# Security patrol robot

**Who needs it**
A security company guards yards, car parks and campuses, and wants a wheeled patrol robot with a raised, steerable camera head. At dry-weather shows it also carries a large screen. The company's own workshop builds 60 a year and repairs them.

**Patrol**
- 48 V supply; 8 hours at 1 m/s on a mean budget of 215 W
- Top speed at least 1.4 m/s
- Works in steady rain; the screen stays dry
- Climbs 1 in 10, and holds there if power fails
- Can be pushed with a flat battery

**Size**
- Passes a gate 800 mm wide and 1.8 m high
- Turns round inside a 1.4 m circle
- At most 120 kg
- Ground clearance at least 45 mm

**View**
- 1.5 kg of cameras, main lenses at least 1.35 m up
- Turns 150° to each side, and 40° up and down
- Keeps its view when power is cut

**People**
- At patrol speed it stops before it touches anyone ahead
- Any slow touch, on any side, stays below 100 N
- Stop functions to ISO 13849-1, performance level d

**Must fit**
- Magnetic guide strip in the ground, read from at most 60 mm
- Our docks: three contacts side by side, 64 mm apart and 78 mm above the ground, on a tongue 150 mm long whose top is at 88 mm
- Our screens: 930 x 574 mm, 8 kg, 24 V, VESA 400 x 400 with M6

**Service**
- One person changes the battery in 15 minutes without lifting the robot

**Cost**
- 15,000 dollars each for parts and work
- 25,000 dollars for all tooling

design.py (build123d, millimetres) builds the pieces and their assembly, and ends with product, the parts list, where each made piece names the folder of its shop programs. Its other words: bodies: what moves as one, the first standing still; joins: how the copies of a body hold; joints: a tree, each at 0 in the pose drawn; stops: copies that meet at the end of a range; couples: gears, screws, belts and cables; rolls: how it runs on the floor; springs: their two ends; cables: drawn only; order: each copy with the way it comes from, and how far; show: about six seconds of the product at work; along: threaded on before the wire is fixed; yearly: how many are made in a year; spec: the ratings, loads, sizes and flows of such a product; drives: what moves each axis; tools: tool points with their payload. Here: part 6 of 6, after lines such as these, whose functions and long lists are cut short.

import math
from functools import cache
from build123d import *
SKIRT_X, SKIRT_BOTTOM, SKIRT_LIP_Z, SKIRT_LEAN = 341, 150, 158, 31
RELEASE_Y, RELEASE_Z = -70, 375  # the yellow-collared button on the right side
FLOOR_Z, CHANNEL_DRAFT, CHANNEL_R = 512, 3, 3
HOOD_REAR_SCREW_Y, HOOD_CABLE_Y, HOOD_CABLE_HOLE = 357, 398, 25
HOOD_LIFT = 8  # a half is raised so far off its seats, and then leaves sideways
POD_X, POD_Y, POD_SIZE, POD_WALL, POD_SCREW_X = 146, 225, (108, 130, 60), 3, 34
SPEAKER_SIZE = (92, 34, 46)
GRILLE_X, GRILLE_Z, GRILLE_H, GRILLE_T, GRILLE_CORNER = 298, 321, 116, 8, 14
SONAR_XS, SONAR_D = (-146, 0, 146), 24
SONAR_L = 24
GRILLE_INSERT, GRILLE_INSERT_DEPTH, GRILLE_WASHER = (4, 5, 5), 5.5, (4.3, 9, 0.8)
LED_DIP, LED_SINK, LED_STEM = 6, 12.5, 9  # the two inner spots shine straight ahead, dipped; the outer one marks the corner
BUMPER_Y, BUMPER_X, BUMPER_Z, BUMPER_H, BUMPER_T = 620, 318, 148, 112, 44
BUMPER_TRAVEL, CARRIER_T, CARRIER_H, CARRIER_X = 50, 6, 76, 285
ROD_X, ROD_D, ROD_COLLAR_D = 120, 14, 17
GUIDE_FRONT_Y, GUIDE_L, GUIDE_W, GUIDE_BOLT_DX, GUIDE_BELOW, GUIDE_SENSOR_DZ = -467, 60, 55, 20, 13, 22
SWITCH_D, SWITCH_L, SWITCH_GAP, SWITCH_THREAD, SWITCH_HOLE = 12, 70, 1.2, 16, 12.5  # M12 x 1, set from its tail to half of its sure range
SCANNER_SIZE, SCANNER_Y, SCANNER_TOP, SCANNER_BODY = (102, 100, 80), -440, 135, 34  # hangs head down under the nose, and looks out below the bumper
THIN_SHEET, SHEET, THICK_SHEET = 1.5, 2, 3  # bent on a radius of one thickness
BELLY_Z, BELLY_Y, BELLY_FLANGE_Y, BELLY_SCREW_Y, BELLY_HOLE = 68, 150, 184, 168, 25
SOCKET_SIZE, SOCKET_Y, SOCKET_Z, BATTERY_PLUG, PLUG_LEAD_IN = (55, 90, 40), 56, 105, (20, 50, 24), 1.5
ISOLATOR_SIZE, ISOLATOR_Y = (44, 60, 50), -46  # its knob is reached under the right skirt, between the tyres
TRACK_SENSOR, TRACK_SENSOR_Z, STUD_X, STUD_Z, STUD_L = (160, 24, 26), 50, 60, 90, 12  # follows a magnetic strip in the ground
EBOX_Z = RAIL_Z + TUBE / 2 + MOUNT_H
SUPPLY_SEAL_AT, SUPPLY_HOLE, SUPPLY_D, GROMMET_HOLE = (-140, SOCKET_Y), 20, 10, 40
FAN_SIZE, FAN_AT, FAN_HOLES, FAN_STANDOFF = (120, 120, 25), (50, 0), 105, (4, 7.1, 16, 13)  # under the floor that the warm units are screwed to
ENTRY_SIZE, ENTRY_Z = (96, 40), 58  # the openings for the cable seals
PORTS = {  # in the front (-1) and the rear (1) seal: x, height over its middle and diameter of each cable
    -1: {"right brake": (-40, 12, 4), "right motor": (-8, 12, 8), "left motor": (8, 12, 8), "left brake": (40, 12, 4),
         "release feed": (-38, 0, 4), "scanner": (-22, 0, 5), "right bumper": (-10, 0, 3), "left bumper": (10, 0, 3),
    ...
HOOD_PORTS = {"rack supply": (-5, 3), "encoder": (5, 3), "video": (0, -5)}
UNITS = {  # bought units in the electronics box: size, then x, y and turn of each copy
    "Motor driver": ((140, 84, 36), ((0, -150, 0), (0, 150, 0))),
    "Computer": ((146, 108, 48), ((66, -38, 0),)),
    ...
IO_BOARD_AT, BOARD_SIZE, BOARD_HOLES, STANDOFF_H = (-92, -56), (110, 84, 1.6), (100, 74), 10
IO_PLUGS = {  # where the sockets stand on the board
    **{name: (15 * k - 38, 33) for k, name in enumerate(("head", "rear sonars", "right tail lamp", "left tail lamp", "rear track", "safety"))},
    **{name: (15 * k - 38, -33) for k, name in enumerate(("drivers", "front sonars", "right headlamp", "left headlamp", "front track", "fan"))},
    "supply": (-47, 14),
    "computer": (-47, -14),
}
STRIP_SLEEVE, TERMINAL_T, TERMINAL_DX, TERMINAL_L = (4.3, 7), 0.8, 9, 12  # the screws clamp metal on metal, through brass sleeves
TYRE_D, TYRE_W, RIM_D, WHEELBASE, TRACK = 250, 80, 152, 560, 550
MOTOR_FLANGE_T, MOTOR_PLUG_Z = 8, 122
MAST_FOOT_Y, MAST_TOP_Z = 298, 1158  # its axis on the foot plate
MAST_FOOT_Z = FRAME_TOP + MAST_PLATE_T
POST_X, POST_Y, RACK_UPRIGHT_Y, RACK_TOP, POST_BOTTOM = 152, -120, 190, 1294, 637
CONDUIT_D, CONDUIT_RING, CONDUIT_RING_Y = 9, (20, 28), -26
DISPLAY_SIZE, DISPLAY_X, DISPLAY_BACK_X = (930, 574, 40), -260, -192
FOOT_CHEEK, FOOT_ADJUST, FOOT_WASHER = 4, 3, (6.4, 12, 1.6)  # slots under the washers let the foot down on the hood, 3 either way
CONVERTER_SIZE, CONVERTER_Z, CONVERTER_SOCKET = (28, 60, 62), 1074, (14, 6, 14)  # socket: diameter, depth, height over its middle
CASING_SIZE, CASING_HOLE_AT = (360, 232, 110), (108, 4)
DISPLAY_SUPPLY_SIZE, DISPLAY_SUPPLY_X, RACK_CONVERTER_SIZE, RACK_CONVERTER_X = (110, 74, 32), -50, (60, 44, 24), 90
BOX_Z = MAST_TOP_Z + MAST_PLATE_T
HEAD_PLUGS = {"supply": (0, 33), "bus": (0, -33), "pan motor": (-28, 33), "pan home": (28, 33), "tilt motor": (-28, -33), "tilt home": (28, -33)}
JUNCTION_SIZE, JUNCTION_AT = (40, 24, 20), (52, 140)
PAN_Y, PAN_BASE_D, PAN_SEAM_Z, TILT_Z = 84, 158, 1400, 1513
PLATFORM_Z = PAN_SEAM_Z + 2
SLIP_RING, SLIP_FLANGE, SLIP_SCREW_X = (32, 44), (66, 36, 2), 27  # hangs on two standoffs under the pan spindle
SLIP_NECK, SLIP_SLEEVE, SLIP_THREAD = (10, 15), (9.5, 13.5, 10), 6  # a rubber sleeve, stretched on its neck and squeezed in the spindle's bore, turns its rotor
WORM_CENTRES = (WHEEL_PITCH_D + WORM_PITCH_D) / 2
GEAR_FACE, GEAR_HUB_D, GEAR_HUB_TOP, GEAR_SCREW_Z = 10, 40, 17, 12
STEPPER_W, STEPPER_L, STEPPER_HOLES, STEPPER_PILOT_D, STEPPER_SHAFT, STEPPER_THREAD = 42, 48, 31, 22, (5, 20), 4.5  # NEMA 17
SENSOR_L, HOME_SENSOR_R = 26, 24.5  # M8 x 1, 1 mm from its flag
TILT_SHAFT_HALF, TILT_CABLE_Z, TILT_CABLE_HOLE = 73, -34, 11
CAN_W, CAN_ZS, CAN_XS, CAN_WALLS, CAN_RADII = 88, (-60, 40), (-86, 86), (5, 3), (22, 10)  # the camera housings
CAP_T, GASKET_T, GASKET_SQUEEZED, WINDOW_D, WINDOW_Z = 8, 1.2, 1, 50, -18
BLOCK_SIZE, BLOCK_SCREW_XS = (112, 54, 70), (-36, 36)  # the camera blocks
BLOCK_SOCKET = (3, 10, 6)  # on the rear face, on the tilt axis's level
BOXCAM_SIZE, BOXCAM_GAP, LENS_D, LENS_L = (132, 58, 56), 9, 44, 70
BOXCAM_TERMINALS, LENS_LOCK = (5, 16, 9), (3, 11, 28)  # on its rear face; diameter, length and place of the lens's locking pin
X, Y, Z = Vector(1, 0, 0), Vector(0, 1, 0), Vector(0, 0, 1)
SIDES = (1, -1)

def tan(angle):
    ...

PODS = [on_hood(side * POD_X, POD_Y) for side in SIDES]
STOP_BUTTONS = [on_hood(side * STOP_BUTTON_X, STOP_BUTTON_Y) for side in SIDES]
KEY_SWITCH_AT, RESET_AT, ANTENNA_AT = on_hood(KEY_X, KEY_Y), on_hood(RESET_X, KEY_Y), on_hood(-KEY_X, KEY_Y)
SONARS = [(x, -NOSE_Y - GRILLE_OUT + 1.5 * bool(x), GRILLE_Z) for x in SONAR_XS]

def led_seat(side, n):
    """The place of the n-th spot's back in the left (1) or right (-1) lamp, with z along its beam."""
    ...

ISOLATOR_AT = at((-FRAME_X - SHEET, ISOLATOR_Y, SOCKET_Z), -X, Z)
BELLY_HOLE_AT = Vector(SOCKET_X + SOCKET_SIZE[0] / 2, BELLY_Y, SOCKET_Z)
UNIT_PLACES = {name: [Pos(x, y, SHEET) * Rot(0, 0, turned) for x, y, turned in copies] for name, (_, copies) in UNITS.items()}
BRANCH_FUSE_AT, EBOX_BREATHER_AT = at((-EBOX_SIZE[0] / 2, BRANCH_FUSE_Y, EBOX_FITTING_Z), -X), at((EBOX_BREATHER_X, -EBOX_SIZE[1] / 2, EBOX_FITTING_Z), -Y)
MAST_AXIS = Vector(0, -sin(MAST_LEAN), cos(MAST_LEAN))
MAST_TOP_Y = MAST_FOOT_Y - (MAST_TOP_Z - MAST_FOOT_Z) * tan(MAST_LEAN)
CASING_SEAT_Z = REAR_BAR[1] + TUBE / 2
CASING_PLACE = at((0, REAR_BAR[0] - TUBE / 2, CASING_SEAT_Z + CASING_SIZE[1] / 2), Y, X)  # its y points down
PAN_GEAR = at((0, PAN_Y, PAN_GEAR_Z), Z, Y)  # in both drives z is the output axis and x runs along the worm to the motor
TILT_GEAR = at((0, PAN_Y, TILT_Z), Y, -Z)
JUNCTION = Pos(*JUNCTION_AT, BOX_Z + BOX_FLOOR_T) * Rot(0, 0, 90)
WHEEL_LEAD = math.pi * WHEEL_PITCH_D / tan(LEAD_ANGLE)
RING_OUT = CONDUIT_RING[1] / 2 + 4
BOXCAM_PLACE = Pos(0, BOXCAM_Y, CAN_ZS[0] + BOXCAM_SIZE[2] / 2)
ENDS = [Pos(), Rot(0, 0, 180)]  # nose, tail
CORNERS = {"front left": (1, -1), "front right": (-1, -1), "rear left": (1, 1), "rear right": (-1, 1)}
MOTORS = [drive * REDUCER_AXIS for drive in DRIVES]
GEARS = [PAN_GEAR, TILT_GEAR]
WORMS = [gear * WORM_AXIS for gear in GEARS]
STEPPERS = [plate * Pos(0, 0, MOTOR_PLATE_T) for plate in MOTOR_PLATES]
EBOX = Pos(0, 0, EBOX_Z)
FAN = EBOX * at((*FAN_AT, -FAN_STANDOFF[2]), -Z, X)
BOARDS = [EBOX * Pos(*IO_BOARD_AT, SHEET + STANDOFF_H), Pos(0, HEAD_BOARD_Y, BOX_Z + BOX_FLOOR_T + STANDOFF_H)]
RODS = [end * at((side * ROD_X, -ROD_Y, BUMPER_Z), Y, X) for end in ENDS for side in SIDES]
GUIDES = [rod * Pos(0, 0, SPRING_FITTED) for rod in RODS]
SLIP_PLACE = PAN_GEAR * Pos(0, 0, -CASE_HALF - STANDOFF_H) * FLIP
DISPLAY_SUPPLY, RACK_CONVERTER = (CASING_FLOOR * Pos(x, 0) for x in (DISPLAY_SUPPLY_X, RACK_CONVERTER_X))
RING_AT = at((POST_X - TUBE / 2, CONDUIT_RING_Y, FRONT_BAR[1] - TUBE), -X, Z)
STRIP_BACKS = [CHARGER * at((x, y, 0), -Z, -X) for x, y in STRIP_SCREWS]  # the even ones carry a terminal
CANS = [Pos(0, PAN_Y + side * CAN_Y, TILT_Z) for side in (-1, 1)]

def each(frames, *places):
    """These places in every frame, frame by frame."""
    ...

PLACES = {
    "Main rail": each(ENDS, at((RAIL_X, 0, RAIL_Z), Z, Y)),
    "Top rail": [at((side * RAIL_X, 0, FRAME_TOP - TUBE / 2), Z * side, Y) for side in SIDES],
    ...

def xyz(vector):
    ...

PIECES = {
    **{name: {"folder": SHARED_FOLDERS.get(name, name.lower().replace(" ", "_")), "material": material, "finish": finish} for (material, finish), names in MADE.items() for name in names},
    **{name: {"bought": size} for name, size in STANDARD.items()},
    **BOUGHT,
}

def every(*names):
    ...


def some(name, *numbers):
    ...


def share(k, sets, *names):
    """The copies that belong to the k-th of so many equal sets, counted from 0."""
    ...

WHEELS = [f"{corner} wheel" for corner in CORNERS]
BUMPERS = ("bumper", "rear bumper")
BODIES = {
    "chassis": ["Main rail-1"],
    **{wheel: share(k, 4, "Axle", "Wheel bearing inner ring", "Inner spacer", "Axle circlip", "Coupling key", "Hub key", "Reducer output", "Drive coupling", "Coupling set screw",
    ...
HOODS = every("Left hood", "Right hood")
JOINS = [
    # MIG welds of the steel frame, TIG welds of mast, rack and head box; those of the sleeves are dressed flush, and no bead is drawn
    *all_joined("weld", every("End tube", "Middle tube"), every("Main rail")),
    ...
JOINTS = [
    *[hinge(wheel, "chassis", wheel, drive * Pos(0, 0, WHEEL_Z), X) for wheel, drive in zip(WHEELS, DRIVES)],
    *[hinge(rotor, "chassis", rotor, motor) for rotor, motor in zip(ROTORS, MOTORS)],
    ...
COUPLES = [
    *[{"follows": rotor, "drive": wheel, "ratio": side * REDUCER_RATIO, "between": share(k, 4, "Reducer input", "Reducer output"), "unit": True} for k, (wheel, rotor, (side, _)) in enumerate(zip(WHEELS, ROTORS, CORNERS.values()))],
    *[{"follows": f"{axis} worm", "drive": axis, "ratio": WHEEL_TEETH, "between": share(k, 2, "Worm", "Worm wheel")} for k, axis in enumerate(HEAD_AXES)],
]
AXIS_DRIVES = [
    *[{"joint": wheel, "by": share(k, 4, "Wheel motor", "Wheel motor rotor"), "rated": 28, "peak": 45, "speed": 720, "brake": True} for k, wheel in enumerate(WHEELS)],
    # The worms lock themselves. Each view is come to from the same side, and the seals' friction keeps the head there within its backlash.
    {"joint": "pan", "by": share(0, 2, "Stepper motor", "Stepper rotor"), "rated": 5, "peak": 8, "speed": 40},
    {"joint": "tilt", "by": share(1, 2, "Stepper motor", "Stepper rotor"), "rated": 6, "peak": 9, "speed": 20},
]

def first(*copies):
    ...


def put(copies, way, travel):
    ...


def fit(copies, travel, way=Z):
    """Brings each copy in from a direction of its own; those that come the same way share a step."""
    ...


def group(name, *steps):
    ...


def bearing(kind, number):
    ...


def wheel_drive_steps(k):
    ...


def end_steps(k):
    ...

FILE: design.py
def worm_drive_steps(k):
    own, gear = lambda *names: share(k, 2, *names), GEARS[k]
    along = WORMS[k].z_axis.direction
    return [
        *group(f"worm {k + 1}", first(*own("Worm")), fit(bearing("Worm", 2 * k + 1), 10, -Z), fit(bearing("Worm", 2 * k + 2), 22)),
        *group(f"stepper {k + 1}", first(*own("Stepper motor", "Stepper rotor")), fit(own("Beam coupler"), 20, -Z), fit(own("Coupler set screw")[1:], 8), fit(own("Motor plate"), 30, -Z), fit(own("Stepper screw"), 15)),
        *group(f"wheel {k + 1}", first(*own("Worm wheel")), fit(own("Home flag"), 10)),
        *group(f"worm drive {k + 1}", first(*own("Gear case")), fit(bearing("Head", 2 * k + 1), 10, -Z), put([f"@worm {k + 1}"], along, 80), fit(own("Worm shim"), 32), fit(own("Worm circlip"), 32),
               put([f"@stepper {k + 1}"], along, 30), fit(own("Motor plate screw"), 55), fit(own("Coupler set screw")[:1], 20),
               [{**put([f"@wheel {k + 1}"], gear.z_axis.direction, 40)[0], "lead": round(WHEEL_LEAD, 1), "at": xyz(gear.position)}]),
    ]


def camera_steps(k):
    own, near = lambda *names: share(k, 2, *names), k == 0
    gaskets, screws = own("Cap gasket"), own("Cap screw")
    return [
        *group(f"window {k + 1}", first(*own("Front cap")), fit(every("Camera window", "Thermal window")[k : k + 1], 10, -Z)),
        *group(f"camera {k + 1}", first(*own("Camera tube")), fit([f"Cable bush-{k + 2}"], 10), fit(own("Tilt hub"), 10, -Z), fit(own("Hub screw"), 12),
               fit(own("Shade spacer"), 10), fit(own("Sunshade"), 100), fit(own("Shade screw"), 15)),
        *put([f"@camera {k + 1}"], Y * (2 * k - 1), 30), *fit(own("Hub cross screw"), 15),
        # The lead is drawn through the empty tube, and hangs out of its rear end while the block slides in from the front.
        *put([every("Zoom camera", "Thermal camera")[k]], -X, 150), *put(every("Camera arm"), -Z, 10) * near, *fit(own("Camera screw"), 15),
        *fit(gaskets[:1], 10), *put([f"@window {k + 1}"], -X, 10), *fit(screws[:4], 20),
        *(put(every("Box camera"), -Y, 60) + fit(every("Box camera screw"), 15) + fit(every("Box camera lens"), 10)) * near,
        *fit(gaskets[1:], 20), *fit(own("Rear cap"), 20), *fit(screws[4:], 20),  # once the lead is plugged into the block's rear face, and its loop laid in
    ]


def bumper_steps(k):
    """Each switch is set to its depth in its guide, and locked, before the guide goes on its rod."""
    own, back, guides = lambda *names: share(k, 2, *names), Y * SIDES[k], (2 * k + 1, 2 * k + 2)
    screws = own("Rod screw, thread lock")
    return [
        *[step for n in guides for step in group(f"guide {n}", first(f"Rod guide-{n}"), fit([f"Bumper switch-{n}"], 65), fit([f"Switch nut-{n}"], 15))],
        *group(f"bumper {k + 1}", first(*own("Bumper carrier")), fit(own("Bumper buffer"), 10, -Z), fit(screws[::2], 15), fit(own("Bumper rod"), 15), put(own("Bumper"), -back, 90),
               fit(own("Bumper spring"), 155), *[put([f"@guide {n}"], back, 75) for n in guides], fit(own("Stop disc"), 10), fit(screws[1::2], 15)),
        *put([f"@bumper {k + 1}"], -Z, 120), *fit(own("Guide bolt"), 95), *fit(every("Lock nut")[4 * k :][:4], 20),
    ]


def rack_steps(k):
    own, out = lambda *names: share(k, 2, *names), X * SIDES[k]
    return [
        *group(f"side frame {k + 1}", first(*own("Rack post")), put(own("Upper rail", "Lower rail"), Y, 20), put(own("Rack upright"), out, 40),
               put(some("Display hanger", 2 * k + 1, 2 * k + 2), -Y, 20), put(some("Display hanger", 2 * k + 5, 2 * k + 6), Y, 20), fit(some("Rack sleeve", k + 5, k + 7, k + 9), 35),
               (fit(every("Post rivet nut"), 12) + fit(every("Conduit ring"), 12)) * (k == 0), fit(own("Tube plug"), 12)),
        *put([f"@side frame {k + 1}"], out, 260),
    ]


def hood_steps(k):
    own, fittings = lambda *names: share(k, 2, *names), (["Stop button-1", "Key switch-1", "Reset button-1"], ["Stop button-2", "Antenna-1"])[k]
    return [
        *group(f"pod {k + 1}", first(*own("Speaker pod")), fit(own("Pod insert"), 12), fit(own("Speaker"), 40, -Y)),
        *group(f"hood {k + 1}", first(HOODS[k]), put(own("Hood bracket", "Foot bracket"), -Z, 150), put([f"@pod {k + 1}"], Z, 20), fit(own("Pod screw"), 15), fit(fittings, 50),
               fit(every("Panel nut")[3 * k :][: len(fittings)], 45), fit(own("Apron rivet nut"), 15)),
        {"put": [f"@hood {k + 1}"], "path": [xyz(Z * HOOD_LIFT), xyz(X * SIDES[k] * 330)]},
    ]


def foot_steps(k):
    """The foot slides on to its post above the hood, is let down on it, and is then clamped."""
    own = lambda *names: share(k, 2, *names)
    return [
        *group(f"foot {k + 1}", first(*own("Post foot")), fit(own("Foot pad"), 10, -Z)),
        {"put": [f"@foot {k + 1}"], "path": [xyz(Z * FOOT_ADJUST), xyz(X * SIDES[k] * 120)]}, *fit(own("Foot washer"), 5), *fit(own("Foot bolt"), 55), *fit([f"Lock nut-{9 + k}"], 15),
    ]


ORDER = [
    # frame
    *first("Main rail-1"), *put(every("End tube", "Middle tube"), -X, 20), *put(["Main rail-2"], -X, 20), *put(every("Upright"), Z, 20), *put(every("Top rail"), Z, 20),
    *put(every("Hood tube", "Mast tube"), Z, 40), *fit(every("Drive plate"), 20), *fit(every("Frame sleeve"), 35),
    *fit(every("Rail rivet nut", "Top rail rivet nut", "Cross tube rivet nut", "End tube rivet nut", "Upright rivet nut"), 15),
    # drives and wheels
    *[step for k in range(4) for step in wheel_drive_steps(k)],
    *fit(every("Wheel hub"), 55), *fit(every("Hub washer"), 25), *fit(every("Hub nut"), 25),
    *[step for k in range(4) for step in fit(share(k, 4, "Wheel rim", "Tyre"), 90)], *fit(every("Wheel bolt"), 15),
    # supply and electronics
    *group("socket", first("Battery socket-1"), fit(every("Socket mount"), 12)),
    *group("belly", first("Belly pan-1"), fit(every("Sensor stud"), 15, -Z), fit(["Belly grommet-1"], 10), put(["@socket"], Z, 110), fit(every("Socket screw"), 15),
           fit(["Battery isolator-1"], 45, -Z), fit(["Panel nut-8"], 40), fit(every("Track sensor"), 15, Y), fit(every("Stud nut"), 12)),
    *put(["@belly"], -Z, 220), *fit(every("Belly screw"), 15), *fit(every("Rubber mount"), 12),
    *group("electronics", first("Electronics box-1"), fit(every("Unit nut")[:-4] + every("Standoff nut") + share(0, 2, "Lid nut"), 5), fit(every("Fan standoff"), 10),
           fit(["Supply seal-1"], 10), fit(["Front cable seal-1", "Rear cable seal-1"], 10, -Z), put(every(*UNITS), Z, 100), fit(every("Unit screw")[:-4], 12), fit(share(0, 2, "Standoff"), 10),
           put(["IO board-1"], Z, 90), fit(share(0, 2, "Board screw"), 10), fit(["Breather plug-2"], 12), fit(["Fan-1"], 10), fit(every("Fan screw"), 40)),
    *put(["@electronics"], Z, 270), *fit(every("Mount screw"), 12), *fit(["Branch fuse-1"], 80), {"put": ["Panel nut-7"], "path": [xyz(X * 42), xyz(Z * 240)]},
    # safety scanner, charging strips and bumpers
    *put(every("Chin plate"), Z, 40),
    *group("scanner", first("Safety scanner-1"), put(["Scanner bracket-1"], Z, 10), fit(every("Scanner screw"), 12)), *put(["@scanner"], -Z, 100),
    *group("charger", first("Charging bracket-1"), fit(every("Charging nut"), 5), fit(["Charging block-1"], 10), fit(every("Charging block screw"), 20), fit(every("Strip sleeve"), 15),
           fit(every("Charging strip"), 10), fit(every("Strip screw"), 30), fit(every("Strip washer"), 15), fit(every("Strip terminal"), 15), fit(every("Strip nut"), 15)),
    *put(["@charger"], -Z, 120), *fit(every("End screw"), 20), *bumper_steps(0), *bumper_steps(1),
    # mast
    *group("mast", first("Mast-1"), put(["Mast foot-1"], -Z, 20), put(["Mast top plate-1"], Z, 20), fit(every("Mast rivet nut"), 18), fit(["Mast bush-1"], 12), fit(every("Mast sign"), 10)), *put(["@mast"], Z, 30), *fit(every("Mast bolt"), 60), *fit(every("Mast nut"), 20),
    # shells
    *end_steps(0), *end_steps(1), *fit(every("Stay screw"), 15),
    *[step for k in range(4) for step in group(f"bracket {k + 1}", first(*share(k, 4, "Panel bracket")), fit(share(k, 4, "Bracket nut"), 5)) + put([f"@bracket {k + 1}"], X * SIDES[k % 2], 180)],
    *fit(every("Bracket screw"), 15),
    # rack, casing and display
    *[step for k in (0, 1) for step in group(f"cross bar {k + 1}", first(*share(k, 2, "Cross bar")), fit(share(k, 2, "Mast tab"), 10, X), fit(share(k, 5, "Rack sleeve"), 35)) + put([f"@cross bar {k + 1}"], Y * (2 * k - 1), 80)],
    *put(every("Tab shim"), Z, 30), *fit(every("Tab screw"), 30), *rack_steps(0), *rack_steps(1),
    *group("casing", first("Rear casing-1"), fit(every("Unit nut")[-4:] + share(1, 2, "Lid nut"), 5), fit(["Grommet-1"], 10), put(every("Rack converter 24 V", "Rack converter"), Y, 110), fit(every("Unit screw")[-4:], 12)), *put(["@casing"], Y, 120),
    *fit(share(0, 2, "Bar bolt"), 230), *fit(share(1, 2, "Bar bolt"), 75), *fit(some("Lock nut", 11, 12, 13, 14), 20), *put(["Casing lid-1"], Y, 40), *fit(share(1, 2, "Lid bush"), 5), *fit(share(1, 2, "Lid screw"), 12),
    *fit(["Video converter-1"], 10), *fit(every("Converter screw"), 15), *put(every("Display", "Display screen"), -X, 40), *fit(every("Display screw"), 15),
    # head box and pan drive
    *put(["Box floor-1"], Z, 20), *fit(every("Box floor screw"), 20), *fit(["Mast bush-2"], 12), *fit(share(1, 2, "Standoff"), 10), *put(["Head board-1"], Z, 20), *fit(share(1, 2, "Board screw"), 10),
    *fit(["Camera junction-1"], 10), *fit(every("Junction screw"), 12), *fit(every("Box pillar"), 20), *fit(share(0, 2, "Pillar screw"), 15),
    *worm_drive_steps(0),
    *group("spindle", first("Pan base-1"), fit(bearing("Head", 2), 25), fit(["Pan seal-1"], 20), fit(["Stop pin-1"], 15), fit(["Pan spindle-1"], 120), fit(["Pan spacer-1"], 100, -Z), fit(["Head key-1"], 10)),
    *group("pan drive", first("Box deck-1"), fit(every("Cover nut"), 5), put(["@worm drive 1"], -Z, 70), put(["@spindle"], Z, 60), fit(share(0, 2, "Gear case screw"), 60), fit(["Shaft circlip-1"], 10, -Z),
           fit(["Worm wheel set screw-1"], 30), fit(["Home sensor-1"], 20), fit(["Sensor nut-1"], 12),
           fit(["Slip ring sleeve-1"], 15, -Z), fit(every("Slip ring standoff"), 10), fit(every("Slip ring", "Slip ring rotor"), 20), fit(every("Slip ring screw"), 10)),
    *put(["@pan drive"], Z, 180), *fit(share(1, 2, "Pillar screw"), 15),
    *group("box cover", first("Box front-1"), put(["Box back-1"], Y, 20), put(["Box top-1"], Z, 20)), *put(["@box cover"], Z, 250), *fit(every("Cover bush"), 5), *fit([*every("Cover screw"), "Breather plug-1"], 12),
    # tilt drive and cameras
    *group("platform", first("Tilt cheek-1"), fit(bearing("Head", 4), 10), fit(some("Tilt stop pin", 1, 2), 20), put(["Pan platform-1"], -Z, 20), fit(every("Cheek screw"), 25), fit(["Stop pin-2"], 15)),
    *put(["@platform"], Z, 20), *fit(every("Platform screw"), 16),
    *fit(["Tilt shaft-1"], 60, -Z), *fit(["Tilt spacer-1"], 105, -Z), *fit(["Head key-2"], 10), *worm_drive_steps(1), *put(["@worm drive 2"], -Y, 100), *fit(share(1, 2, "Gear case screw"), 60),
    *fit(["Shaft circlip-2"], 55, -Z), *fit(["Shaft circlip-3"], 40), *fit(["Tilt stop pin-3", "Cable bush-1"], 10), *fit(["Worm wheel set screw-2"], 30), *fit(["Home sensor-2"], 20), *fit(["Sensor nut-2"], 12),
    *[step for k in (0, 1) for step in group(f"half shell {k + 1}", first(*share(k, 2, "Head shell")), fit(share(k, 2, "Shell insert"), 10))],
    *put(["@half shell 1"], -Y, 80), *put(["Shell gasket-1"], Y, 80), *put(["@half shell 2"], Y, 80),
    *fit(every("Shell screw"), 50), *fit(every("V-ring"), 30), *fit(some("Head key", 3, 4), 10), *camera_steps(0), *camera_steps(1), *put(["Camera plug-1"], -Y, 20),
    # last, as they come off for service: lid, battery, hood, the rack's feet and side panels
    *group("lid", first("Electronics lid-1"), fit(["Lid gasket-1"], 30)), {"put": ["@lid"], "path": [xyz(Z * 32), xyz(X * 380)]}, *fit(share(0, 2, "Lid bush"), 5), *fit(share(0, 2, "Lid screw"), 12),
    *put(["Battery-1"], X, 480), *fit(every("Battery screw"), 20),
    *[{"put": [half], "path": [xyz(MAST_AXIS * 12), xyz(X * side * 80)]} for half, side in zip(every("Mast collar"), SIDES)],
    *put(every("Hood block", "Hood spacer"), Z, 20), *hood_steps(0), *hood_steps(1), *fit(every("Hood side screw"), 20),
    {"put": ["Channel floor-1"], "path": [xyz(MAST_AXIS * 20), xyz(Y * -850)]}, *group("apron", first("Mast apron-1"), fit(["Hood grommet-1"], 10)), {"put": ["@apron"], "path": [xyz(Z * 5), xyz(Y * 220)]},
    *[step for name in ("Hood front screw", "Apron screw", "Hood rear screw") for step in fit(every(name), 160)], *foot_steps(0), *foot_steps(1),
    *group("side 1", first("Left side panel-1"), fit(share(0, 2, "Rivet nut"), 15)), *put(["@side 1"], X, 80),
    *group("side 2", first("Right side panel-1"), fit(share(1, 2, "Rivet nut"), 15), fit(["Button collar-1"], 10), fit(["Brake release button-1"], 50), fit(["Panel nut-6"], 45)), *put(["@side 2"], -X, 80),
    *fit(every("Panel washer"), 5), *fit(every("Panel screw"), 15), *fit(every("Side door"), 10), *fit(every("Door screw"), 25),
]


# ---------------------------------------------------------------- the product: cables
def cable(d, *way, bend=4, finish="black rubber"):
    """A cable through these points, its corners rounded to so many diameters. A body's name puts the points after it on that body."""
    body, points = "chassis", []
    for item in way:
        if isinstance(item, str):
            body = item
        else:
            points.append((body, item.position if isinstance(item, Location) else Vector(item)))
    legs = [b - a for (_, a), (_, b) in zip(points, points[1:])]
    wants = [0, *(bend * d * tan(u.get_angle(v) / 2) for u, v in zip(legs, legs[1:])), 0]
    room = [min(1, leg.length / (a + b + 1e-9)) for leg, a, b in zip(legs, wants, wants[1:])]
    cuts = [want * min(a, b) for want, a, b in zip(wants, [1, *room], [*room, 1])]
    through = []
    for k, leg in enumerate(legs):
        (on_a, a), (on_b, b), along = points[k], points[k + 1], leg.normalized()
        start, end = a + along * cuts[k], b - along * cuts[k + 1]
        through += [[on_a, xyz(start), xyz(along)]] + [[on_b, xyz(end), xyz(along)]] * ((end - start).length > 1)
    return {"d": d, "finish": finish, "through": through}


def terminal(unit, x=0, y=0, copy=0):
    """A terminal on top of a unit in the electronics box."""
    return (EBOX * UNIT_PLACES[unit][copy]).position + Vector(x, y, UNITS[unit][0][2])


def io_plug(name):
    return (BOARDS[0] * Pos(*IO_PLUGS[name], BOARD_SIZE[2])).position


def head_plug(name):
    return (BOARDS[1] * Pos(*HEAD_PLUGS[name], BOARD_SIZE[2])).position


def rise(point, z):
    """From a terminal straight up to that height."""
    return [point, Vector(point.X, point.Y, z)]


def hop(d, a, b, z):
    return cable(d, *rise(a, z), *rise(b, z)[::-1], bend=3.1)


def leaving(end, name, start, y, *way, **more):
    """A cable from these points in the electronics box through its port in the front (-1) or rear (1) seal, straight on to y, and along the way."""
    x, dz, d = PORTS[end][name]
    z = EBOX_Z + ENTRY_Z + dz
    return cable(d, *start, (x, end * 186, z), (x, y, z), *way, **{"bend": 3.1, **more})


def up_mast(dy):
    """In single file, between the tips of the rack's screws."""
    return [(0, MAST_FOOT_Y + dy, EBOX_Z + ENTRY_Z), (0, MAST_FOOT_Y + dy, MAST_FOOT_Z + 4), (0, MAST_TOP_Y + dy, MAST_TOP_Z - 6), (0, MAST_TOP_Y + dy, BOX_Z + 56)]


def to_slip_ring(start, z, x, dy):
    """From a socket in the head box to the slip ring's underside; the leads stand wider apart there than in its neck."""
    end = Vector(SLIP_SPREAD * x, PAN_Y + SLIP_SPREAD * dy, SLIP_PLACE.position.Z - SLIP_RING[1])
    return [*rise(start, z), *rise(end, z)[::-1]]


def up_spindle(x, dy):
    """From the slip ring's rotor the leads turn with the spindle."""
    return ["head", (x, PAN_Y + dy, SLIP_PLACE.position.Z + SLIP_NECK[1])]


def rack_cable(name, start, *way, bend):
    """Out of the electronics box and up through the channel's floor; on the rack it hangs in wide loops."""
    x, dy = HOOD_PORTS[name]
    above = Vector(x, HOOD_CABLE_Y + dy, FLOOR_Z + SHEET + 10)
    inside = leaving(1, name, start, 330, (above.X, above.Y, EBOX_Z + ENTRY_Z), above)
    return {**inside, "through": inside["through"] + cable(inside["d"], above, above + Z * 30, *way, bend=bend)["through"][1:]}


def camera_cables(side, name):
    """A patch cable to the junction in the head box, and a thin lead to the slip ring. From its rotor the lead hangs in a bow to the tilt shaft;
    its plug passes bores and bushes, and behind the camera it lies in a loop that reaches out of the tube."""
    (x, dy), hole, can = NECK_LEADS[name], PAN_Y + TILT_CABLE_Z, CANS[side > 0]
    socket = lambda across: (JUNCTION * Pos(12 * side, across, JUNCTION_SIZE[2])).position
    slot, back = -side * (BLOCK_SIZE[1] / 2 + 6), CAN_XS[1] - 12
    loop = [(x, slot, 0), (back, slot, 0), (back, slot, -36), (back, -slot, -36), (back, -slot, 0), (back, 0, 0), (BLOCK_SIZE[0] / 2 + BLOCK_SOCKET[0], 0, 0)]
    return [
        leaving(1, name, rise(terminal("Ethernet switch", -12, 12 * side), 314), 250, *up_mast(5.5 + 2.5 * side), *rise(socket(-6), BOX_Z + 56)[::-1], finish="blue plastic"),
        cable(3, *to_slip_ring(socket(6), BOX_Z + 44 + 3 * side, x, dy), bend=3.2, finish="blue plastic"),
        cable(3, *up_spindle(x, dy), (x, PAN_Y + dy, PLATFORM_Z + 22), (x, hole + 2, PLATFORM_Z + 36), (x + 20, hole, TILT_Z - 48), "cameras", (x, hole, TILT_Z - 26), (x, hole, TILT_Z),
              *[can * Pos(point) for point in loop], bend=3.2, finish="blue plastic"),
    ]


def lamp_cables(end, side):
    """One lead from the I/O board to the first spot, and links on to the other two."""
    way, hand = 2 * end - 1, HANDS[side * (1 - 2 * end)]
    stem = lambda n, shift, back: ENDS[end] * led_seat(side, n) * Pos(shift, 0, -LED_STEM - back)
    return [
        leaving(way, f"{hand} lamp", rise(io_plug(f"{hand} {('headlamp', 'tail lamp')[end]}"), 306), way * 350, stem(0, -1.8, 50), stem(0, -1.8, 0)),
        *[cable(2.5, stem(n, 1.8, 0), stem(n, 1.8, 34), stem(n + 1, -1.8, 34), stem(n + 1, -1.8, 0)) for n in (0, 1)],
    ]


def sonar_cables(end):
    way = 2 * end - 1
    tail = lambda x, back: (x, way * (-SONARS[1 + (abs(x) > SONAR_D)][1] - SONAR_L - back), GRILLE_Z)
    return [
        leaving(way, "sonars", rise(io_plug(("front sonars", "rear sonars")[end]), (302, 316)[end]), way * 480, tail(0, 40), tail(0, 0)),
        *[cable(3, tail(x / 29, 0), tail(x / 29, 24), tail(x, 24), tail(x, 0)) for x in SONAR_XS[::2]],
    ]


def track_cable(end):
    x, z = PORTS[end]["track"][0], TRACK_SENSOR_Z + TRACK_SENSOR[2] / 2
    return leaving(end, "track", rise(io_plug("front track" if end < 0 else "rear track"), 298), end * 240, (x, end * 240, z), (x, end * (BELLY_Y + TRACK_SENSOR[1]), z))


def switch_cable(end, side):
    """Down between the motors at the nose, and outside them at the tail; then under the end tube, and round to the switch's tail."""
    name, z, tail = f"{HANDS[side]} bumper", BUMPER_Z + GUIDE_SENSOR_DZ, SWITCH_L + SWITCH_GAP - GUIDE_L - GUIDE_FRONT_Y
    x, inside, outside = PORTS[end][name][0], side * 70, side * ROD_X
    down = [-390, (x, -390, z), (inside, -420, z)] if end < 0 else [236, (outside, 236, EBOX_Z + ENTRY_Z), (outside, 236, z), (outside, 320, z), (inside, 345, z)]
    start = rise(safety(6 * side - 8, -28), 312 + 3 * side) if end < 0 else rise(safety(-23, 6 * side), 298 + 3 * side)
    return leaving(end, name, start, *down, (inside, end * (tail + 14), z), (outside, end * (tail + 14), z), (outside, end * tail, z))


def brake_cable(i, j):
    """From the brake relay to the side of a motor's plug."""
    x, dz, _ = PORTS[j][f"{HANDS[i]} brake"]
    return leaving(j, f"{HANDS[i]} brake", rise(terminal("Brake relay", 8 * i, 12 * j + 6), BRAKE_ZS[i, j]), j * 240, (x, j * (WHEELBASE / 2 - 11), EBOX_Z + ENTRY_Z + dz))


def charging_cable(k):
    start, x, y = STRIP_BACKS[2 * k + 2] * Pos(TERMINAL_DX, 0, GRILLE_WASHER[2] + TERMINAL_L), BELLY_HOLE_AT.X + 6 * k, 210 - 6 * k
    return cable(5, start, start * Pos(0, 0, 30), (8 * k, 360, 130), (8 * k, y, 130), (x, y, SOCKET_Z), (x, SOCKET_Y + SOCKET_SIZE[1] / 2, SOCKET_Z))


def isolator_post(side):
    return (ISOLATOR_AT * Pos(ISOLATOR_SIZE[0] / 2, 16 * side, 10 - ISOLATOR_SIZE[2])).position


def safety(x, y):
    return terminal("Safety controller", x, y)


def below(place, x=0):
    """The way to the terminals of what sits in a panel hole."""
    return [place * Pos(x, 0, -80), place * Pos(x, 0, -42)]


def fuse_post(up, back):
    return (EBOX * BRANCH_FUSE_AT).position + Vector(42 + back, 0, up)


def casing_hole(x, dz, front):
    hole = (CASING_PLACE * Pos(*CASING_HOLE_AT)).position + Vector(x, 0, dz)
    return [hole - Y * front, hole + Y * 50]


def display_supply_lead(x):
    top = (DISPLAY_SUPPLY * Pos(x, 0, DISPLAY_SUPPLY_SIZE[2])).position
    return rise(top, top.Z + 70)[::-1]


HANDS = {1: "left", -1: "right"}
NECK_LEADS, SLIP_SPREAD = {"zoom": (-1.6, -2.4), "thermal": (1.6, -2.4), "tilt motor": (-1.9, 1.6), "tilt home": (2, 1.4)}, 3
BRAKE_ZS = {(1, -1): 320, (-1, -1): 320, (1, 1): 292, (-1, 1): 296}
SPEAKER_Z, SPEAKER_BACK_Y = 4 + SPEAKER_SIZE[2] / 2, SPEAKER_SIZE[1] - POD_SIZE[1] / 2
BOXCAM = CANS[0] * BOXCAM_PLACE
RING_EYE = (RING_AT * Pos(0, 0, RING_OUT)).position
# Supply rails
#   48 V, 50 A: battery (own fuse) -> socket -> isolator -> main fuse -> contactor -> two dual drivers (4 x 10 A rated, 4 x 17 A for seconds), all in 6 mm2.
#     The dock's strips go to the battery's protection board, which keeps them dead until it sees the dock's pilot on the middle one.
#   48 V, 7.5 A: main fuse -> 6 mm2 -> branch fuse (reached through the right door) -> 1 mm2 -> key switch -> 12 V and 24 V converters, the two rack converters and the precharge relay.
#   24 V, 5 A, 1 mm2: converter -> the drivers' logic, which so keeps reading the encoders while the contactor is open;
#     converter -> safety controller -> scanner (0.2 A), contactor coil, brake relay (4 x 0.3 A to lift, half the voltage to hold), head board (1.8 A) and the release battery's charger.
#   12 V, 10 A, 1 mm2: converter -> computer, PoE switch and I/O board; from the I/O board's 3 A fuse to lamps, sonars, track sensors and fan.
#   On the rack: 24 V, 4 A -> display; 12 V, 2 A -> video encoder -> box camera.
#   Mean draw: display 60, computer 25, lamps 18, cameras 13, brakes 7, steppers 23 and small loads 18 W, through converters of 90%, and 31 W to roll at 1 m/s: 215 W from 1730 Wh that can be used.
# Each wheel motor has a hybrid cable (phases, encoder) to its driver, and a brake lead to the brake relay.
# The head board drives both steppers and reads their home switches; the tilt's two leads and those of the two cameras pass the slip ring.
# Stopping
#   Both contacts of each stop button go to the safety controller. Either one opens two relays in series, which take away the drivers' torque (STO), the contactor, the brakes' 24 V and the head board's 24 V.
#   It stays stopped until the reset button is pressed; the controller then checks the contactor's mirror contact, and charges the drivers through the resistor before it closes.
#   The controller reads the drivers' encoder outputs, and stops the wheels in the same way if they run faster than it allows.
#   Full speed, 1.57 m/s, is allowed only ahead, and only while both of the scanner's outputs say that its field is free. That field reaches 850 before the bumper and 150 beyond each flank; the robot stops in 540.
#   With anything in the field, in reverse and in turns on the spot, no corner may move faster than 0.10 m/s. From that it stops in 14 of the 16 mm that each bumper stands proud of the outer sonars. The sonars only warn the computer.
#   Each of the four bumper switches has its own input, and stops the wheels. Once they stand, the robot may only creep away from that end until its bumper is free.
#   While it is held, the release button breaks the stop circuit with one contact. With the other it joins the release battery to the brake relay, which changes over and feeds the four brakes from it:
#   the robot can be pushed with the main battery flat or out.
# Each cable holds all leads of its circuit; those to the hood's halves and the right side panel have a plug. The returns of fuses, key and contactor run past their terminals, and plugs and cable ties are not drawn
CABLES = [
    # 48 V
    hop(SUPPLY_D, Vector(BELLY_HOLE_AT.X, SOCKET_Y - 18, SOCKET_Z + SOCKET_SIZE[2] / 2), isolator_post(1), 165),
    cable(SUPPLY_D, *rise(isolator_post(-1), 200), *rise(Vector(*SUPPLY_SEAL_AT, 200), 300), *rise(terminal("Fuse holder", 16, -2), 300)[::-1], bend=3.1),
    hop(SUPPLY_D, terminal("Fuse holder", -16, -4), terminal("Contactor", 10, 14), 328),
    hop(SUPPLY_D, terminal("Contactor", -10, -14), terminal("Motor driver", -20, 30), 328),
    hop(SUPPLY_D, terminal("Contactor", 10, -14), terminal("Motor driver", -16, -30, 1), 328),
    cable(6, *rise(terminal("Fuse holder", -6, 6), 312), fuse_post(4, 22), fuse_post(4, 0), bend=3.1),  # a single core
    hop(5, terminal("Converter 12 V", 28, 20), terminal("Converter 24 V", -28, 20), 292),
    hop(5, safety(18, 26), terminal("Precharge resistor", 0, 18), 312),
    hop(5, terminal("Precharge resistor", 0, -18), terminal("Contactor", -10, 14), 316),
    # stop circuit and 24 V
    hop(7, terminal("Converter 24 V", -16, -20), safety(18, 14), 320),
    hop(5, safety(8, 26), terminal("Contactor", -10, 0), 318),
    hop(6, safety(18, -14), terminal("Motor driver", -56, 14), 308),
    hop(6, safety(-4, 26), terminal("Motor driver", -60, -30, 1), 322),
    hop(5, safety(18, 2), terminal("Release battery", -16, 0), 326),
    hop(3, safety(-16, 26), io_plug("safety"), 304),
    *[hop(4, terminal("Converter 24 V", 28, 24 * n - 12), terminal("Motor driver", 60, 30 - 60 * n, n), 304) for n in (0, 1)],
    hop(5, safety(-23, 26), terminal("Brake relay", -8, -17), 314),
    hop(4, terminal("Release battery", -16, 20), terminal("Brake relay", 8, -17), 326),
    # 12 V and data
    hop(5, terminal("Converter 12 V", 28, -20), terminal("Computer", -4, 36), 310),
    hop(5, terminal("Converter 12 V", -24, -20), io_plug("supply"), 290),
    hop(5, terminal("Converter 12 V", 16, 20), terminal("Ethernet switch", 12, -20), 300),
    hop(4, terminal("Computer", 60, 44), terminal("Ethernet switch", 12, -6), 312),
    hop(3, terminal("Computer", -60, -30), io_plug("computer"), 302),
    hop(3, io_plug("drivers"), terminal("Motor driver", -44, 30), 294),
    hop(3, terminal("Motor driver", 8, 30), terminal("Motor driver", 8, -30, 1), 332),
    # wheel motors
    *[leaving(j, f"{HANDS[i]} motor", rise(terminal("Motor driver", 40 * i, -22 * j, j > 0), EBOX_Z + ENTRY_Z + 12), j * WHEELBASE / 2, motor * Pos(-38, 0, MOTOR_PLUG_Z + 1), finish="orange plastic")
      for (i, j), motor in zip(CORNERS.values(), MOTORS)],
    *[brake_cable(i, j) for i, j in CORNERS.values()],
    # lamps, sensors, buttons, key, antenna, loudspeakers and charging strips
    *[lead for end in (0, 1) for side in SIDES for lead in lamp_cables(end, side)],
    *sonar_cables(0), *sonar_cables(1), *map(track_cable, SIDES), *[switch_cable(end, side) for end in SIDES for side in SIDES],
    leaving(-1, "scanner", rise(safety(23, -22), 304), -320, *[(PORTS[-1]["scanner"][0], y, SCANNER_TOP - SCANNER_BODY / 2) for y in (-320, SCANNER_Y + SCANNER_SIZE[1] / 2)]),
    leaving(-1, "fan", rise(io_plug("fan"), 290), -236, *[(PORTS[-1]["fan"][0], y, FAN.position.Z - 8) for y in (-236, FAN_AT[1] - FAN_SIZE[1] / 2)]),
    *[leaving(1, f"{HANDS[side]} stop", rise(safety(6 * side - 12, 12), 324), 410, *below(button)) for side, button in zip(SIDES, STOP_BUTTONS)],
    leaving(1, "reset", rise(safety(4, 12), 314), 430, *below(RESET_AT)),
    leaving(-1, "release", rise(safety(12, -28), 302), -240, (-250, -240, 286), (-250, RELEASE_Y, RELEASE_Z - 4), (42 - SKIRT_X, RELEASE_Y, RELEASE_Z - 4)),
    leaving(-1, "release feed", rise(terminal("Brake relay", 0, 0), 318), -238, (-244, -238, 298), (-244, RELEASE_Y, RELEASE_Z + 4), (42 - SKIRT_X, RELEASE_Y, RELEASE_Z + 4)),
    leaving(1, "key feed", [fuse_post(-4, 0), fuse_post(-4, 60)], 436, *below(KEY_SWITCH_AT, -4)),
    leaving(1, "key return", rise(terminal("Converter 12 V", 0, 20), 292), 436, *below(KEY_SWITCH_AT, 4)),
    leaving(1, "antenna", rise(terminal("Computer", -40, 44), 304), 436, *below(ANTENNA_AT)),

    *[leaving(1, f"{HANDS[side]} speaker", rise(terminal("Computer", 10 * side + 10, 44), 306), 238, (22 * side, 238, 390), pod * Pos(0, 0, -180), pod * Pos(0, 0, SPEAKER_Z), pod * Pos(0, SPEAKER_BACK_Y, SPEAKER_Z))
      for side, pod in zip(SIDES, PODS)],
    *map(charging_cable, (-1, 0, 1)),
    # head: up the mast, through the slip ring, the pan spindle and the tilt shaft
    leaving(1, "head supply", rise(safety(-16, 0), 330), 250, *up_mast(-7.5), *rise(head_plug("supply"), BOX_Z + 56)[::-1]),
    leaving(1, "head bus", rise(io_plug("head"), 308), 250, *up_mast(-2), *rise(head_plug("bus"), BOX_Z + 40)[::-1]),
    *camera_cables(-1, "zoom"), *camera_cables(1, "thermal"),
    cable(4, *rise(head_plug("pan motor"), BOX_Z + 70), *rise((STEPPERS[0] * Pos(0, 0, STEPPER_L / 2)).position - Z * STEPPER_W / 2, BOX_Z + 70)[::-1]),
    cable(2.5, *rise(head_plug("pan home"), BOX_Z + 60), (64, PAN_Y, BOX_Z + 90), *[PAN_GEAR * Pos(0, y, GEAR_SCREW_Z) for y in (-64, -HOME_SENSOR_R - SENSOR_L)]),
    *[cable(d, *to_slip_ring(head_plug(name), BOX_Z + 48, *NECK_LEADS[name]), bend=3.2) for name, d in (("tilt motor", 4), ("tilt home", 2.5))],
    cable(4, *up_spindle(*NECK_LEADS["tilt motor"]), *[(x, PAN_Y + NECK_LEADS["tilt motor"][1], PLATFORM_Z + 36) for x in (NECK_LEADS["tilt motor"][0], STEPPER_W / 2 - WORM_CENTRES)], bend=3.2),
    cable(2.5, *up_spindle(*NECK_LEADS["tilt home"]), Vector(*NECK_LEADS["tilt home"], PLATFORM_Z + 30) + Y * PAN_Y, (42, PAN_Y + GEAR_SCREW_Z, PLATFORM_Z + 46), (60, PAN_Y + GEAR_SCREW_Z, TILT_Z - 36),
          *[TILT_GEAR * Pos(0, y, GEAR_SCREW_Z) for y in (-60, -HOME_SENSOR_R - SENSOR_L)], bend=3.5),
    # outside: the box camera's conduit slides through its ring, and the loop under it pays out 500 mm where the whole pan takes 260
    cable(CONDUIT_D, "cameras", BOXCAM * Pos(16, -10, -BOXCAM_SIZE[2] / 2), BOXCAM * Pos(16, -10, -58), "chassis", (0, -56, 1372), (10, -36, 1270), (46, CONDUIT_RING_Y, 1160), RING_EYE + Z * 50, RING_EYE - Z * 50,
          (76, 30, 900), (60, 10, 720), (96, -80, 720), (112, -128, 900), (122, -136, 990), (122, -136, CONVERTER_Z - CONVERTER_SIZE[2] / 2), bend=12, finish="#a9adb2 plastic"),
    cable(2.5, "cameras", BOXCAM * Pos(-74, 0, LENS_D / 2), BOXCAM * Pos(-74, 0, 40), BOXCAM * Pos(-38, -44, 34), BOXCAM * Pos(-28, -44, 8), BOXCAM * Pos(-28, -BOXCAM_SIZE[1] / 2, 8), bend=8),
    cable(2.5, "cameras", BOXCAM * Pos(4, -21, -BOXCAM_SIZE[2] / 2), BOXCAM * Pos(4, -24, -46), BOXCAM * Pos(30, -26, -42), *each(PLACES["Camera plug"], Pos(0, 0, -20), Pos()), bend=4),
    *[cable(1.5, "cameras", *[BOXCAM * Pos(BOXCAM_SIZE[0] / 2 + x, y, z) for x, z in ((BOXCAM_TERMINALS[0], BOXCAM_TERMINALS[2]), (out, BOXCAM_TERMINALS[2]), (out, -14), (0, -14))], bend=5, finish=finish)
      for y, out, finish in ((-12, 16, "red plastic"), (-5, 13, "black rubber"))],
    # the loops of the rack
    rack_cable("rack supply", rise(terminal("Converter 24 V", 0, 20), 318), (40, 330, 720), (76, 215, 720), *casing_hole(0, -7, 56), *display_supply_lead(40), bend=14),
    cable(5, *display_supply_lead(0)[::-1], *casing_hole(-7, 2, 70)[::-1], (96, 170, 700), (-10, 90, 650), (-110, 10, 740), (-130, -60, 837), (DISPLAY_BACK_X, -60, 880), bend=20),
    hop(5, *[(unit * Pos(x, 14, size[2])).position for unit, x, size in ((DISPLAY_SUPPLY, 40, DISPLAY_SUPPLY_SIZE), (RACK_CONVERTER, -10, RACK_CONVERTER_SIZE))], CASING_SEAT_Z + 56),
    cable(4, *rise((RACK_CONVERTER * Pos(10, -10, RACK_CONVERTER_SIZE[2])).position, CASING_SEAT_Z + 122), *casing_hole(6, 6, 64)[:1], (104, 170, 1050), (92, 0, 1062), (118, -50, 1062), (118, POST_Y + CONVERTER_SIZE[1] / 2, 1062), bend=16),
    rack_cable("encoder", rise(terminal("Ethernet switch", 12, 12), 309), (52, 320, 700), (70, 200, 740), (122, -104, 960), (122, -104, CONVERTER_Z - CONVERTER_SIZE[2] / 2), bend=20),
    rack_cable("video", rise(terminal("Computer", 36, 44), 316), (-50, 300, 690), (-52, 120, 770), (-110, -50, 950), (-118, -165, 1060), (-172, -165, 1150), (-172, -165, 1222), (DISPLAY_BACK_X, -165, 1222), bend=20),
]
product = {
    "name": "Wheeled security patrol robot",
    "yearly": 60,
    "pieces": PIECES,
    "bodies": BODIES,
    "joins": JOINS,
    "joints": JOINTS,
    "couples": COUPLES,
    "drives": AXIS_DRIVES,
    "tools": [{"on": "Zoom camera-1", "at": xyz((CANS[0] * Pos(0, 0, WINDOW_Z)).position), "payload_kg": 1.5}],
    "rolls": {"along": [0, -1, 0], "wheels": [[wheel, tyre] for wheel, tyre in zip(WHEELS, every("Tyre"))]},
    "stops": [{"joint": bumper, "at": end, "between": [f"{piece}-{2 * k + 1}", f"Rod guide-{2 * k + 1}"]} for k, bumper in enumerate(BUMPERS) for end, piece in ((0, "Stop disc"), (BUMPER_TRAVEL, "Bumper rod"))],
    "springs": [{"copy": copy, "from": [BUMPERS[n // 2], xyz(RODS[n].position)], "to": ["chassis", xyz(GUIDES[n].position)]} for n, copy in enumerate(every("Bumper spring"))],
    "cables": CABLES,
    "order": ORDER,
    "show": [
        {"light": True, "seconds": 0.3},
        {"move": {"roll": 700, "pan": 90}, "seconds": 2},
        {"move": {"pan": 100, "tilt": -25}, "seconds": 0.8},
        {"move": {"pan": -75, "tilt": 30}, "seconds": 2.4},
        {"move": {"roll": 1100, "pan": 0, "tilt": 0}, "seconds": 1.2},
    ],
    "spec": {"grams": 97000, "volts": 48, "watts": 215, "run_hours": 8, "use": "outdoor"},
}
